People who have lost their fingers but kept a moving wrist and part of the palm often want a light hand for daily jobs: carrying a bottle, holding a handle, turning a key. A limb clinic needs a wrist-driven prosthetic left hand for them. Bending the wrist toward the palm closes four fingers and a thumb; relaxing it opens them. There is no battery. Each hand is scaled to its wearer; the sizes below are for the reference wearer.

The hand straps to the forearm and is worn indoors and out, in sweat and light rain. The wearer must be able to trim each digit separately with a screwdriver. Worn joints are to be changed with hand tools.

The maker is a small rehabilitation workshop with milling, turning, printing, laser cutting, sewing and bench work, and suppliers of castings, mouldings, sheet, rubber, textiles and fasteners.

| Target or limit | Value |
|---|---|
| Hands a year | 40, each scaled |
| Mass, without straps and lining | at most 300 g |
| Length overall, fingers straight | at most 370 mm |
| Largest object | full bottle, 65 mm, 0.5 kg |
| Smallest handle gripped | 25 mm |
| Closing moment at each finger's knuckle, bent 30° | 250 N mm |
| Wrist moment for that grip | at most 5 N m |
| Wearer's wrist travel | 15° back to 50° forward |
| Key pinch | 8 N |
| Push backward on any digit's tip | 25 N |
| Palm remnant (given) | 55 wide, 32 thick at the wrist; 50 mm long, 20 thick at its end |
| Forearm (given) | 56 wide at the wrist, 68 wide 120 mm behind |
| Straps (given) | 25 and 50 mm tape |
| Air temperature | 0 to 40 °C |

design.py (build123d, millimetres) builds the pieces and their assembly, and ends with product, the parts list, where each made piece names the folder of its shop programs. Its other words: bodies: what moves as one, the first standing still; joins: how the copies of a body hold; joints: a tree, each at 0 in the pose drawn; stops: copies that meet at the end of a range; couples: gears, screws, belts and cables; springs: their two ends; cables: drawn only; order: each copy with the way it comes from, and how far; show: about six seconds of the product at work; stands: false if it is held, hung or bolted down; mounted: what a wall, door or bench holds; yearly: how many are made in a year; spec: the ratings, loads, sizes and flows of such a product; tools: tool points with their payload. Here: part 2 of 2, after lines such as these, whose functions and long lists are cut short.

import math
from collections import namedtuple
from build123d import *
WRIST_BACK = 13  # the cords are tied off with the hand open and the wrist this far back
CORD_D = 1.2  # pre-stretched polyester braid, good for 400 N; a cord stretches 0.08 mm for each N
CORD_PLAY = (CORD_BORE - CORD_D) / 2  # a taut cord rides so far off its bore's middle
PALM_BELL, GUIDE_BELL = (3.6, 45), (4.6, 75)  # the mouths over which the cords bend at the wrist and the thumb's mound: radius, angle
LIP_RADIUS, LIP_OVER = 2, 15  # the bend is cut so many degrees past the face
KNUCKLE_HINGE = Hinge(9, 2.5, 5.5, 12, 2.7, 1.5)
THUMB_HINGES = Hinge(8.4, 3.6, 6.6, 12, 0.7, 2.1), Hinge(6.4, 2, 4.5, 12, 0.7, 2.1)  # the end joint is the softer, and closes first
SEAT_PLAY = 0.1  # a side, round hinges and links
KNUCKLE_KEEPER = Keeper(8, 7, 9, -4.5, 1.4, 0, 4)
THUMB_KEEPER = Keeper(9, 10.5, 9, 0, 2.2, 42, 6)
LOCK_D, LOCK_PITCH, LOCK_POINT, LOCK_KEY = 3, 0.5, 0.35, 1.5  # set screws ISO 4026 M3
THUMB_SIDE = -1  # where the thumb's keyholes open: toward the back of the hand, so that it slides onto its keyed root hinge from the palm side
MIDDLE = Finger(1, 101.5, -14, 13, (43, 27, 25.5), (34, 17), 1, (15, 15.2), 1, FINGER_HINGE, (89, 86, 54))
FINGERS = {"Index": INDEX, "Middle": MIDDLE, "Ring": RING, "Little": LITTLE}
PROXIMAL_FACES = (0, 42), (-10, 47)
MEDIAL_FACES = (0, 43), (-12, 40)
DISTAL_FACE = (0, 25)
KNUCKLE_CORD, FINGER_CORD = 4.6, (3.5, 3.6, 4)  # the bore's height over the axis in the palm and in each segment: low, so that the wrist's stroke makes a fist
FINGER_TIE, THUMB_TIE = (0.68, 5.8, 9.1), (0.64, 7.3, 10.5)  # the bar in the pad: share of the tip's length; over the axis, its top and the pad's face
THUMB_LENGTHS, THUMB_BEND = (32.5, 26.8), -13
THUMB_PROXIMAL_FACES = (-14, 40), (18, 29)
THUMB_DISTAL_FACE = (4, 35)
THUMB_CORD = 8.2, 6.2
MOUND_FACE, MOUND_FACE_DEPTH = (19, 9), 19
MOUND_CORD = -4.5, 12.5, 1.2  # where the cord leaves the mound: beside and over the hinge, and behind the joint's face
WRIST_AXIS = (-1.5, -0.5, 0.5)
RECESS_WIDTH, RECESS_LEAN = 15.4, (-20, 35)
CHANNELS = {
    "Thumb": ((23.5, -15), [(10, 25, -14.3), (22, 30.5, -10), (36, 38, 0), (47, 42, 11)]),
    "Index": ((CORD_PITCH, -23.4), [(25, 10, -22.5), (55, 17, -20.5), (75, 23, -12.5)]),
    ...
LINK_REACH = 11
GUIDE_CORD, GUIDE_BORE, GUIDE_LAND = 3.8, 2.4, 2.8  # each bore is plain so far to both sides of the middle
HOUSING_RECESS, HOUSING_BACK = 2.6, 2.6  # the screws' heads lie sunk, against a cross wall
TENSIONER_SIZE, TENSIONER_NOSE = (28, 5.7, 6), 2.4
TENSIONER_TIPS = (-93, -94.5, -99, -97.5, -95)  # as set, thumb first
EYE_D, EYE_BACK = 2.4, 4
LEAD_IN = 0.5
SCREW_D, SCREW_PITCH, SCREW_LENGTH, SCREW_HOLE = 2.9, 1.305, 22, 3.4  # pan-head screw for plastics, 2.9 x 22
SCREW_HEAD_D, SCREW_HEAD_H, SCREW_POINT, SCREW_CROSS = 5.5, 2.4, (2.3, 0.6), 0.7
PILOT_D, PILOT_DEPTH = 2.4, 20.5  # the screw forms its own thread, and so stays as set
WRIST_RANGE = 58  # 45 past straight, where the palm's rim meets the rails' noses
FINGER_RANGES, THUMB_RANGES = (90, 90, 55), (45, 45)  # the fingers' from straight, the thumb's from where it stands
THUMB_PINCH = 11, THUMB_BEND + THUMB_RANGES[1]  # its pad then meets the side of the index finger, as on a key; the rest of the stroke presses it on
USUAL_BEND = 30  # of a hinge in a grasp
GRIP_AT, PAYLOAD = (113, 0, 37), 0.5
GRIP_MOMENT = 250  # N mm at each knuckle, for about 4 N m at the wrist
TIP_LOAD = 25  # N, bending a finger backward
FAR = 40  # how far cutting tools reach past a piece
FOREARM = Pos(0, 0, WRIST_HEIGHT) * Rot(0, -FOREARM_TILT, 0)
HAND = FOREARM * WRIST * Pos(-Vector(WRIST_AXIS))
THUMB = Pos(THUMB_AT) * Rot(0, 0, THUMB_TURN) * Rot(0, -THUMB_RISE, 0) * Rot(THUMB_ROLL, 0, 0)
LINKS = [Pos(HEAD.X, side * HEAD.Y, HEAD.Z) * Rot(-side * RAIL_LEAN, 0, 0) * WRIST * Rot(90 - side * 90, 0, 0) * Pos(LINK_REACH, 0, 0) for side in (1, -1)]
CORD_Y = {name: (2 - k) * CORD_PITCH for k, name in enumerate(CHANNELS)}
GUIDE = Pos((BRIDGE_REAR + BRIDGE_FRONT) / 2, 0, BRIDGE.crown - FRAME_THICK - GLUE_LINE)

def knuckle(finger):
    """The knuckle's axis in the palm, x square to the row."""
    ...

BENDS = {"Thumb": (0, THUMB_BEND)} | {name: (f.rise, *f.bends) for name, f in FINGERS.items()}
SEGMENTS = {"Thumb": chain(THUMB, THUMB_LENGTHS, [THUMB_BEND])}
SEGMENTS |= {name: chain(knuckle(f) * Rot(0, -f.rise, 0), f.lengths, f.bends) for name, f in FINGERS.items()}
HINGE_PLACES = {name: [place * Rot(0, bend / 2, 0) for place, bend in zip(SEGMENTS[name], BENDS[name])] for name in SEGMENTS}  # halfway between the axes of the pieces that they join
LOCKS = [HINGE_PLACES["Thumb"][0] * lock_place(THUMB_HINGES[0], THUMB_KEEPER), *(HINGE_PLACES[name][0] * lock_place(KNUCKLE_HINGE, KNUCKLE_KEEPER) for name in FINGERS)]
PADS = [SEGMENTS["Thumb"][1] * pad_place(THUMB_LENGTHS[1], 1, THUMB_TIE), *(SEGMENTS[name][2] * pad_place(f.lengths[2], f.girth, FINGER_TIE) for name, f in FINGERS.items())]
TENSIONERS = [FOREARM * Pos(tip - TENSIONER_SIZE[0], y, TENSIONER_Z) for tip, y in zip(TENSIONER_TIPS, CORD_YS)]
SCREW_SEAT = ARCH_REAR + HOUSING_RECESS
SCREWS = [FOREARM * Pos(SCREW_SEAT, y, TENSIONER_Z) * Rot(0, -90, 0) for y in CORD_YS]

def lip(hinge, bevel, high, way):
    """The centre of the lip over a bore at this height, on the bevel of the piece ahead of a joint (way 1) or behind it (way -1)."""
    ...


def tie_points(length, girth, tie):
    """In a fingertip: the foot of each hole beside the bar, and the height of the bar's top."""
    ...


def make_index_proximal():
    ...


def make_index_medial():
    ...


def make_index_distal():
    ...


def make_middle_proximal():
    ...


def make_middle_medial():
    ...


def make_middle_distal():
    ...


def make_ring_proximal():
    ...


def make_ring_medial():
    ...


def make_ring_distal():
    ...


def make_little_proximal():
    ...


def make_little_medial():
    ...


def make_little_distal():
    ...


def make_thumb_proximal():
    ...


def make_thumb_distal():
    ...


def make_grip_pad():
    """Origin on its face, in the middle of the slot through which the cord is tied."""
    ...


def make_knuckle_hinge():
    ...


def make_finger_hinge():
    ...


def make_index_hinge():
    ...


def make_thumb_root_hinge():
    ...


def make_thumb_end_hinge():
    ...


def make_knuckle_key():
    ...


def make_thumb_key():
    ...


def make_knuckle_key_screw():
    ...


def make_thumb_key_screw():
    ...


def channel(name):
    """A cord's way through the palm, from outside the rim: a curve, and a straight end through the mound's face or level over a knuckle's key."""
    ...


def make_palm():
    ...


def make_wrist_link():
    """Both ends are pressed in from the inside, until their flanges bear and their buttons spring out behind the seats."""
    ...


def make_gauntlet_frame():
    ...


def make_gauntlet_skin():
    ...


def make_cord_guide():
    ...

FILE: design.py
# ---- Tensioners
def make_tensioner():
    """Origin in the middle of its rear end."""
    length, width, height = TENSIONER_SIZE
    with BuildPart() as bar:
        Box(length, width, height, align=(Align.MIN, Align.CENTER, Align.CENTER))
        fillet(bar.edges().filter_by(Axis.Y).group_by(Axis.X)[-1], TENSIONER_NOSE)
        chamfer(bar.faces().sort_by(Axis.X)[0].edges(), LEAD_IN)
        with Locations((length - EYE_BACK, 0, 0)):
            Hole(EYE_D / 2)
        with Locations(Plane.YZ.rotated((0, 0, 180))):
            CounterSinkHole(PILOT_D / 2, PILOT_D / 2 + LEAD_IN, PILOT_DEPTH, 90)
    return bar.part


def make_tensioner_screw():
    with BuildPart() as screw:
        Cylinder(SCREW_HEAD_D / 2, SCREW_HEAD_H, align=(Align.CENTER, Align.CENTER, Align.MIN))
        fillet(screw.edges().sort_by(Axis.Z)[-1], SCREW_HEAD_H / 2)
        Cylinder(SCREW_D / 2, SCREW_LENGTH, align=(Align.CENTER, Align.CENTER, Align.MAX))
        chamfer(screw.edges().sort_by(Axis.Z)[0], SCREW_POINT[0], (SCREW_D - SCREW_POINT[1]) / 2, reference=screw.faces().filter_by(GeomType.CYLINDER).sort_by(Axis.Z)[0])
        with Locations((0, 0, SCREW_HEAD_H)):  # cross recess
            for turn in (0, 90):
                Box(SCREW_D, SCREW_CROSS, SCREW_HEAD_H, rotation=(0, 0, turn), mode=Mode.SUBTRACT)
    return screw.part


if __name__ == "__main__":
    link, tensioner, screw = make_wrist_link(), make_tensioner(), make_tensioner_screw()
    pad, knuckle_key, lock = make_grip_pad(), make_knuckle_key(), make_knuckle_key_screw()
    knuckle_hinge, finger_hinge, index_hinge = make_knuckle_hinge(), make_finger_hinge(), make_index_hinge()
    assembly = Compound(children=[
        FOREARM * make_gauntlet_frame(),  # Gauntlet frame-1
        FOREARM * make_gauntlet_skin(),  # Gauntlet skin-1
        FOREARM * GUIDE * make_cord_guide(),  # Cord guide-1
        *[place * tensioner for place in TENSIONERS],  # Tensioner
        *[place * screw for place in SCREWS],  # Tensioner screw
        *[FOREARM * place * link for place in LINKS],  # Wrist link
        HAND * make_palm(),  # Palm-1
        HAND * SEGMENTS["Thumb"][0] * make_thumb_proximal(),  # Thumb proximal-1
        HAND * SEGMENTS["Thumb"][1] * make_thumb_distal(),  # Thumb distal-1
        HAND * SEGMENTS["Index"][0] * make_index_proximal(),  # Index proximal-1
        HAND * SEGMENTS["Index"][1] * make_index_medial(),  # Index medial-1
        HAND * SEGMENTS["Index"][2] * make_index_distal(),  # Index distal-1
        HAND * SEGMENTS["Middle"][0] * make_middle_proximal(),  # Middle proximal-1
        HAND * SEGMENTS["Middle"][1] * make_middle_medial(),  # Middle medial-1
        HAND * SEGMENTS["Middle"][2] * make_middle_distal(),  # Middle distal-1
        HAND * SEGMENTS["Ring"][0] * make_ring_proximal(),  # Ring proximal-1
        HAND * SEGMENTS["Ring"][1] * make_ring_medial(),  # Ring medial-1
        HAND * SEGMENTS["Ring"][2] * make_ring_distal(),  # Ring distal-1
        HAND * SEGMENTS["Little"][0] * make_little_proximal(),  # Little proximal-1
        HAND * SEGMENTS["Little"][1] * make_little_medial(),  # Little medial-1
        HAND * SEGMENTS["Little"][2] * make_little_distal(),  # Little distal-1
        HAND * HINGE_PLACES["Thumb"][0] * make_thumb_root_hinge(),  # Thumb root hinge-1
        HAND * HINGE_PLACES["Thumb"][1] * make_thumb_end_hinge(),  # Thumb end hinge-1
        *[HAND * HINGE_PLACES[name][0] * knuckle_hinge for name in FINGERS],  # Knuckle hinge
        *[HAND * place * index_hinge for place in HINGE_PLACES["Index"][1:]],  # Index hinge
        *[HAND * place * finger_hinge for name in list(FINGERS)[1:] for place in HINGE_PLACES[name][1:]],  # Finger hinge
        HAND * HINGE_PLACES["Thumb"][0] * make_thumb_key(),  # Thumb key-1
        *[HAND * HINGE_PLACES[name][0] * knuckle_key for name in FINGERS],  # Knuckle key
        HAND * LOCKS[0] * make_thumb_key_screw(),  # Thumb key screw-1
        *[HAND * place * lock for place in LOCKS[1:]],  # Knuckle key screw
        *[HAND * place * pad for place in PADS],  # Grip pad
    ])


# ---- Cords, joints and assembly
LEVELS = {"Thumb": ("proximal", "distal")} | dict.fromkeys(FINGERS, ("proximal", "medial", "distal"))
JOINTS = {"Thumb": ("root", "end")} | dict.fromkeys(FINGERS, ("knuckle", "middle joint", "end joint"))
HINGES = {"Thumb": ["Thumb root hinge-1", "Thumb end hinge-1"], "Index": ["Knuckle hinge-1", "Index hinge-1", "Index hinge-2"]}
HINGES |= {name: [f"Knuckle hinge-{k + 2}", f"Finger hinge-{2 * k + 1}", f"Finger hinge-{2 * k + 2}"] for k, name in enumerate(list(FINGERS)[1:])}
KEYS = {"Thumb": "Thumb key-1"} | {name: f"Knuckle key-{k + 1}" for k, name in enumerate(FINGERS)}
KEY_SCREWS = {name: key.replace("-", " screw-") for name, key in KEYS.items()}
CLOSED = {"Thumb": THUMB_PINCH} | {name: f.fist for name, f in FINGERS.items()}
CORD_BEND = LIP_RADIUS + CORD_D / 2  # a taut cord's middle, from a lip's centre
COPIES = {name: [f"{name} {level}-1" for level in LEVELS[name]] for name in LEVELS}
BODIES = {name: [f"{name} {level}".lower() for level in LEVELS[name]] for name in LEVELS}


def at(place, *point):
    """A point of a placed piece, in the product's frame."""
    return [round(v, 3) for v in (place * Pos(*point)).position]


def way(place, *direction):
    """A direction of a placed piece, in the product's frame."""
    return [round(v, 5) for v in (Rot(place.orientation) * Pos(Vector(*direction).normalized())).position]


def wrist_span(name, bend=0):
    """The ends of a cord's free span, in the mouths of guide and rim, with the wrist so far bent."""
    guide = GUIDE * Pos(GUIDE_LAND + GUIDE_BELL[0] / 2, CORD_Y[name], CORD_D / 2 - GUIDE_CORD)
    rim = Rot(0, WRIST_BACK - bend, 0) * Pos(-Vector(WRIST_AXIS)) * Pos(CORD_D / 2, *CHANNELS[name][0])
    return guide.position, rim.position


def lips(name):
    """The centres of the two lips at each joint of a digit, each about that joint in its own piece."""
    if name in FINGERS:
        hinges, faces, highs = (KNUCKLE_HINGE, *[FINGERS[name].hinge] * 2), (RECESS_LEAN, *PROXIMAL_FACES, *MEDIAL_FACES, DISTAL_FACE), (KNUCKLE_CORD, *FINGER_CORD)
    else:
        hinges, faces, highs = THUMB_HINGES, (MOUND_FACE, *THUMB_PROXIMAL_FACES, THUMB_DISTAL_FACE), (MOUND_CORD[1] - 2 * CORD_PLAY, *THUMB_CORD)
    return [(lip(hinge, faces[2 * n][1], highs[n], -1), lip(hinge, faces[2 * n + 1][1], highs[n + 1], 1)) for n, hinge in enumerate(hinges)]


def tendon(k, name):
    """A cord from the eye of its tensioner to the bar in its fingertip."""
    def through(body, place, point, direction=(1, 0, 0)):
        return [body, at(place, point), way(place, direction)]

    bar, tip, half = f"tensioner {k + 1}", TENSIONER_SIZE[0], TENSIONER_SIZE[2] / 2 + CORD_D / 2 + SEAT_PLAY
    eye, knot = tip - EYE_BACK, tip + 2 * CORD_D
    hitch = [((knot + (5 - n) * CORD_D / 4, CORD_D * math.cos(n * math.pi / 2), CORD_D * math.sin(n * math.pi / 2)), (-0.2, -math.sin(n * math.pi / 2), math.cos(n * math.pi / 2))) for n in range(-2, 5)]
    loop = [((tip - CORD_D, 0, half), (-1, 0, 0.3)), ((eye, 0, half - 2 * CORD_D), (0, 0, -1)), ((eye, 0, 2 * CORD_D - half), (0, 0, -1)), ((tip - CORD_D, 0, -half), (1, 0, 0.3)), ((knot, 0, 0), (1, 0, 0.15))]
    points = [through(bar, TENSIONERS[k], *p) for p in hitch + loop]
    points += [through("gauntlet", FOREARM * GUIDE, (x, CORD_Y[name], -GUIDE_CORD), (1, 0, 0.13)) for x in (-GUIDE_LAND, GUIDE_LAND)]
    path, level = channel(name)
    points += [through("palm", HAND, path @ share, path % share) for share in (0.04, *(n / 10 for n in range(1, 11)))]
    f = FINGERS.get(name)
    lengths, girth, tie = (f.lengths, f.girth, FINGER_TIE) if f else (THUMB_LENGTHS, 1, THUMB_TIE)
    under = Vector(0, 0, -CORD_BEND - SEAT_PLAY)
    for n, (behind, ahead) in enumerate(lips(name)):
        if n:
            points.append(through(BODIES[name][n - 1], HAND * SEGMENTS[name][n - 1], behind + under + Vector(lengths[n - 1], 0, 0)))
        elif f:
            points.append(through("palm", HAND * knuckle(f), behind + under))
        else:
            points.append(through("palm", HAND, level @ 0.5, (THUMB * Pos(ahead + under)).position - level @ 0.5))
        points.append(through(BODIES[name][n], HAND * SEGMENTS[name][n], ahead + under))
    near, far, floor = tie_points(lengths[-1], girth, tie)
    over, lap = Vector(0, 0, floor + CORD_D / 2 + SEAT_PLAY - near.Z), (far - near) / 4
    loop = [(near, (1, 0, -0.4)), (far - lap, (1, 0, 0)), (far + over / 2, (0, 0, 1)), (far - lap + over, (-1, 0, 0)), (near + lap + over, (-1, 0, 0)), (near + over / 2, (0, 0, -1))]
    return points + [through(BODIES[name][-1], HAND * SEGMENTS[name][-1], *p) for p in loop]


def cord_draw(name):
    """How far the wrist's whole stroke draws a cord: the span from guide to rim grows as the palm bends."""
    spans = [(rim - guide).length for guide, rim in (wrist_span(name), wrist_span(name, WRIST_RANGE))]
    return spans[1] - spans[0]


def cord_taken(name):
    """How much cord a digit gives up as it closes: the span across each joint's V shrinks, and the cord wraps further round both lips."""
    def across(behind, ahead, bend):
        return (ahead.rotate(Axis.Y, -bend) - behind).length + CORD_BEND * math.radians(bend)

    return sum(across(*pair, rest) - across(*pair, closed) for pair, rest, closed in zip(lips(name), BENDS[name], CLOSED[name]))


def ratios(name):
    """Degrees at each joint of a digit for one at the wrist. What the wrist draws beyond the digit's closing stretches the cord, and grips."""
    share = min(cord_draw(name) / cord_taken(name), 1)
    return [math.floor(100 * share * (closed - rest) / WRIST_RANGE) / 100 for rest, closed in zip(BENDS[name], CLOSED[name])]


bodies = {"gauntlet": ["Gauntlet frame-1", "Gauntlet skin-1", "Cord guide-1", "Wrist link-1", "Wrist link-2"], "palm": ["Palm-1"]}
joins = [["Gauntlet skin-1", "Gauntlet frame-1", "glue"], ["Cord guide-1", "Gauntlet frame-1", "glue"]]
joins += [[f"Wrist link-{n}", seat, "snap"] for n in (1, 2) for seat in ("Gauntlet skin-1", "Palm-1")]
# Both links flex. With its cords slack the wrist gives a little more backward, until the rim meets the guide, while the digits stay open
joints = [{"name": "wrist", "type": "hinge", "on": "gauntlet", "moves": "palm", "at": at(FOREARM, 0, 0, 0), "axis": [0, -1, 0], "range": [0, WRIST_RANGE], "flexes": "Wrist link-1"}]
stops = [{"joint": "wrist", "at": WRIST_RANGE, "between": ["Palm-1", "Gauntlet frame-1"]}]
couples = []

# All five cords are taut from the open pose on. Each digit stops where it meets the palm, the index finger or what it grasps, and its cord then stretches.
for k, name in enumerate(LEVELS):
    parent, seat = "palm", "Palm-1"
    ranges = FINGER_RANGES if name in FINGERS else THUMB_RANGES
    for n, (body, copy, hinge, bend) in enumerate(zip(BODIES[name], COPIES[name], HINGES[name], BENDS[name])):
        place, joint, bent = HAND * SEGMENTS[name][n], f"{name} {JOINTS[name][n]}".lower(), max(bend, 0)
        bodies[body] = [copy]
        bodies[parent].append(hinge)
        joins += [[hinge, piece, "snap"] for piece in (seat, copy) if piece != "Palm-1"]
        joints.append({"name": joint, "type": "hinge", "on": parent, "moves": body, "at": at(place, 0, 0, 0), "axis": way(place, 0, -1, 0), "range": [-bent, ranges[n] - bent], "flexes": hinge})
        couples.append({"follows": joint, "drive": "wrist", "ratio": ratios(name)[n], "cable": True})
        stops.append({"joint": joint, "at": -bent, "between": [copy, seat]})
        parent, seat = body, copy
    bodies[parent].append(f"Grip pad-{k + 1}")
    joins.append([f"Grip pad-{k + 1}", seat, "glue"])
    bodies["palm"] += [KEYS[name], KEY_SCREWS[name]]
stops.append({"joint": "thumb end", "at": THUMB_RANGES[1], "between": COPIES["Thumb"]})

# A cord pulls its tensioner forward until the screw's head bears on the cross wall; running the screw in draws the tensioner back.
# The slide's forward stop moves with its screw, and is given as now set
for k, (tip, place) in enumerate(zip(TENSIONER_TIPS, TENSIONERS)):
    bar, screw, rear = f"tensioner {k + 1}", f"screw {k + 1}", tip - TENSIONER_SIZE[0]
    back, thread = round(SCREW_SEAT + HOUSING_BACK - rear, 1), SCREW_SEAT + SCREW_LENGTH - rear
    line = {"at": at(place, 0, 0, 0), "axis": way(place, 1, 0, 0)}
    bodies |= {bar: [f"Tensioner-{k + 1}"], screw: [f"Tensioner screw-{k + 1}"]}
    joints.append({"name": bar, "type": "slide", "on": "gauntlet", "moves": bar, **line, "range": [back, 0]})
    joints.append({"name": screw, "type": "screw", "on": bar, "moves": screw, **line, "pitch": SCREW_PITCH, "range": [round(-360 * mm / SCREW_PITCH) for mm in (thread, back)], "after": {bar: back}, "comes_out": True})
    stops += [{"joint": bar, "at": back, "between": [*bodies[bar], "Gauntlet skin-1"]}, {"joint": bar, "at": 0, "between": [*bodies[screw], "Gauntlet skin-1"]}]


def put(copy, place, direction, travel=FAR / 2):
    """A step of the order: the copy comes from this direction of the place, which lies in the palm."""
    return {"put": [copy], "from": way(HAND * place, *direction), "travel": travel}


def keyed(k, name, copy, hinge, keeper):
    """Three steps: a bulb goes into the palm and down behind its jaw, the key comes down the joint's V and slides in over it, and the screw follows."""
    root = HAND * HINGE_PLACES[name][0]

    def moves(*legs):
        return [at(Rot(root.orientation), *leg) for leg in legs]

    return [{"put": [copy], "path": moves((0, 0, hinge.bulb - hinge.web - SEAT_PLAY), (FAR / 2, 0, 0))},
            {"put": [KEYS[name]], "path": moves((keeper.slide, 0, 0), (0, 0, FAR / 2))},
            put(KEY_SCREWS[name], LOCKS[k], (0, 0, 1))]


# A finger is built aside, from its tip: each hinge slides in from the open flank, and the next segment slides over it from the other.
order = [{"put": ["Palm-1"]}]
for k, (name, f) in enumerate(FINGERS.items(), 1):
    root = HINGE_PLACES[name][0]
    steps = [{"put": [COPIES[name][2]]}, put(f"Grip pad-{k + 1}", PADS[k], (0, 0, 1))]
    for n in (2, 1):
        steps += [put(HINGES[name][n], root, (0, f.side, 0)), put(COPIES[name][n - 1], root, (0, -f.side, 0))]
    steps.append(put(HINGES[name][0], root, (0, f.side, 0)))
    order += [{"group": name, "steps": steps}, *keyed(k, name, f"@{name}", KNUCKLE_HINGE, KNUCKLE_KEEPER)]
# The thumb's root hinge is keyed into the mound first. The thumb is built aside like a finger, and slides over that hinge from its closed flank's side.
root, end = HINGE_PLACES["Thumb"]
steps = [{"put": ["Thumb distal-1"]}, put("Grip pad-1", PADS[0], (0, 0, 1)), put("Thumb end hinge-1", end, (0, THUMB_SIDE, 0)), put("Thumb proximal-1", end, (0, -THUMB_SIDE, 0))]
order += [*keyed(0, "Thumb", "Thumb root hinge-1", THUMB_HINGES[0], THUMB_KEEPER), {"group": "Thumb", "steps": steps}, put("@Thumb", root, (0, -THUMB_SIDE, 0))]
order += [
    {"group": "gauntlet", "steps": [
        {"put": ["Gauntlet frame-1"]},
        {"put": ["Gauntlet skin-1"], "from": way(FOREARM, 0, 0, -1), "travel": 1.5 * FAR},
        {"put": ["Cord guide-1"], "from": way(FOREARM, 0, 0, -1), "travel": FAR / 4},
        {"put": [f"Tensioner-{n}" for n in range(1, 6)], "from": way(FOREARM, 1, 0, 0), "travel": TENSIONER_SIZE[0]},
        {"put": [f"Tensioner screw-{n}" for n in range(1, 6)], "from": way(FOREARM, -1, 0, 0), "travel": SCREW_LENGTH + 2}]},
    {"put": ["@gauntlet"], "from": way(HAND, -1, 0, 0), "travel": FAR / 2},
]
# Palm and gauntlet lie on their backs in a cradle, the horns in their cups. Each link is soaped and pressed in from the inside, into rail and palm at once.
# To come off, its head is pushed back through the rail, and its foot is drawn out by the neck.
# The cords are threaded from the fingertips and tied off last.
order += [{"put": [f"Wrist link-{k + 1}"], "from": way(FOREARM * link, 0, -1, 0), "travel": FAR / 3} for k, link in enumerate(LINKS)]

RED, NATURAL = "#a5402c plastic", "#e6ddcd plastic"
printed = ["Palm", "Gauntlet skin", "Cord guide", "Knuckle key", "Thumb key", *(copy[:-2] for name in COPIES for copy in COPIES[name])]
pieces = {name: {"material": "PETG", "finish": RED} for name in printed}
pieces |= {name: {"material": "PETG", "finish": NATURAL} for name in ("Gauntlet frame", "Tensioner")}
# Polyurethane rubber: 85 Shore A for the hinges, 50 for the pads. The links are TPU of 95.
pieces |= {name: {"material": "rubber", "finish": RED} for name in ("Knuckle hinge", "Finger hinge", "Index hinge", "Thumb root hinge", "Thumb end hinge", "Grip pad")}
pieces["Wrist link"] = {"material": "TPU", "finish": RED}
for name, piece in pieces.items():
    piece["folder"] = name.lower().replace(" ", "_")
pieces["Tensioner screw"] = {"bought": f"TAPPING {SCREW_D}x{SCREW_LENGTH}", "finish": "stainless steel"}
for name, keeper in (("Knuckle key screw", KNUCKLE_KEEPER), ("Thumb key screw", THUMB_KEEPER)):
    formed = {"male": True, "d": LOCK_D, "pitch": -LOCK_PITCH, "from": [0, 0, keeper.screw], "to": [0, 0, 0]}  # it forms its own thread in the print
    pieces[name] = {"bought": f"hexagon socket set screw M{LOCK_D} x {keeper.screw}", "material": "stainless steel 304", "finish": "stainless steel", "threads": [formed]}

product = {
    "name": "Wrist-driven prosthetic hand",
    "yearly": 40,  # each is scaled to its wearer and made to order
    "pieces": pieces,
    "bodies": bodies,
    "joins": joins,
    "joints": joints,
    "couples": couples,
    "stops": stops,
    "springs": [{"copy": "Wrist link-2", "from": ["gauntlet", at(FOREARM * LINKS[1], -LINK_REACH, 0, 0)], "to": ["palm", at(FOREARM * LINKS[1], LINK_REACH, 0, 0)]}],
    "cables": [{"d": CORD_D, "finish": "white plastic", "through": tendon(k, name)} for k, name in enumerate(LEVELS)],
    "order": order,
    "show": [{"move": {"wrist": WRIST_RANGE}, "seconds": 2}, {"move": {"wrist": 0}, "seconds": 1.5}, {"move": {"wrist": WRIST_RANGE}, "seconds": 1.2}, {"move": {"wrist": 0}, "seconds": 1.3}],
    "stands": False,
    "mounted": ["Gauntlet frame-1"],  # on the forearm, by two straps through its slots; straps and padding are fitted to the wearer
    "tools": [{"on": "Palm-1", "at": at(HAND, *GRIP_AT), "payload_kg": PAYLOAD}],
    "spec": {
        "grams": 260,
        "work": [{"drive": "wrist", "by": "hand", "out": "middle knuckle", "travel": USUAL_BEND, "newtons": GRIP_MOMENT}],
        "loads": [{"on": "Middle distal-1", "newtons": TIP_LOAD, "way": way(HAND * SEGMENTS["Middle"][2], 0, 0, -1), "at": at(HAND * SEGMENTS["Middle"][2], FINGER_TIE[0] * MIDDLE.lengths[2], 0, 0)}],
    },
}
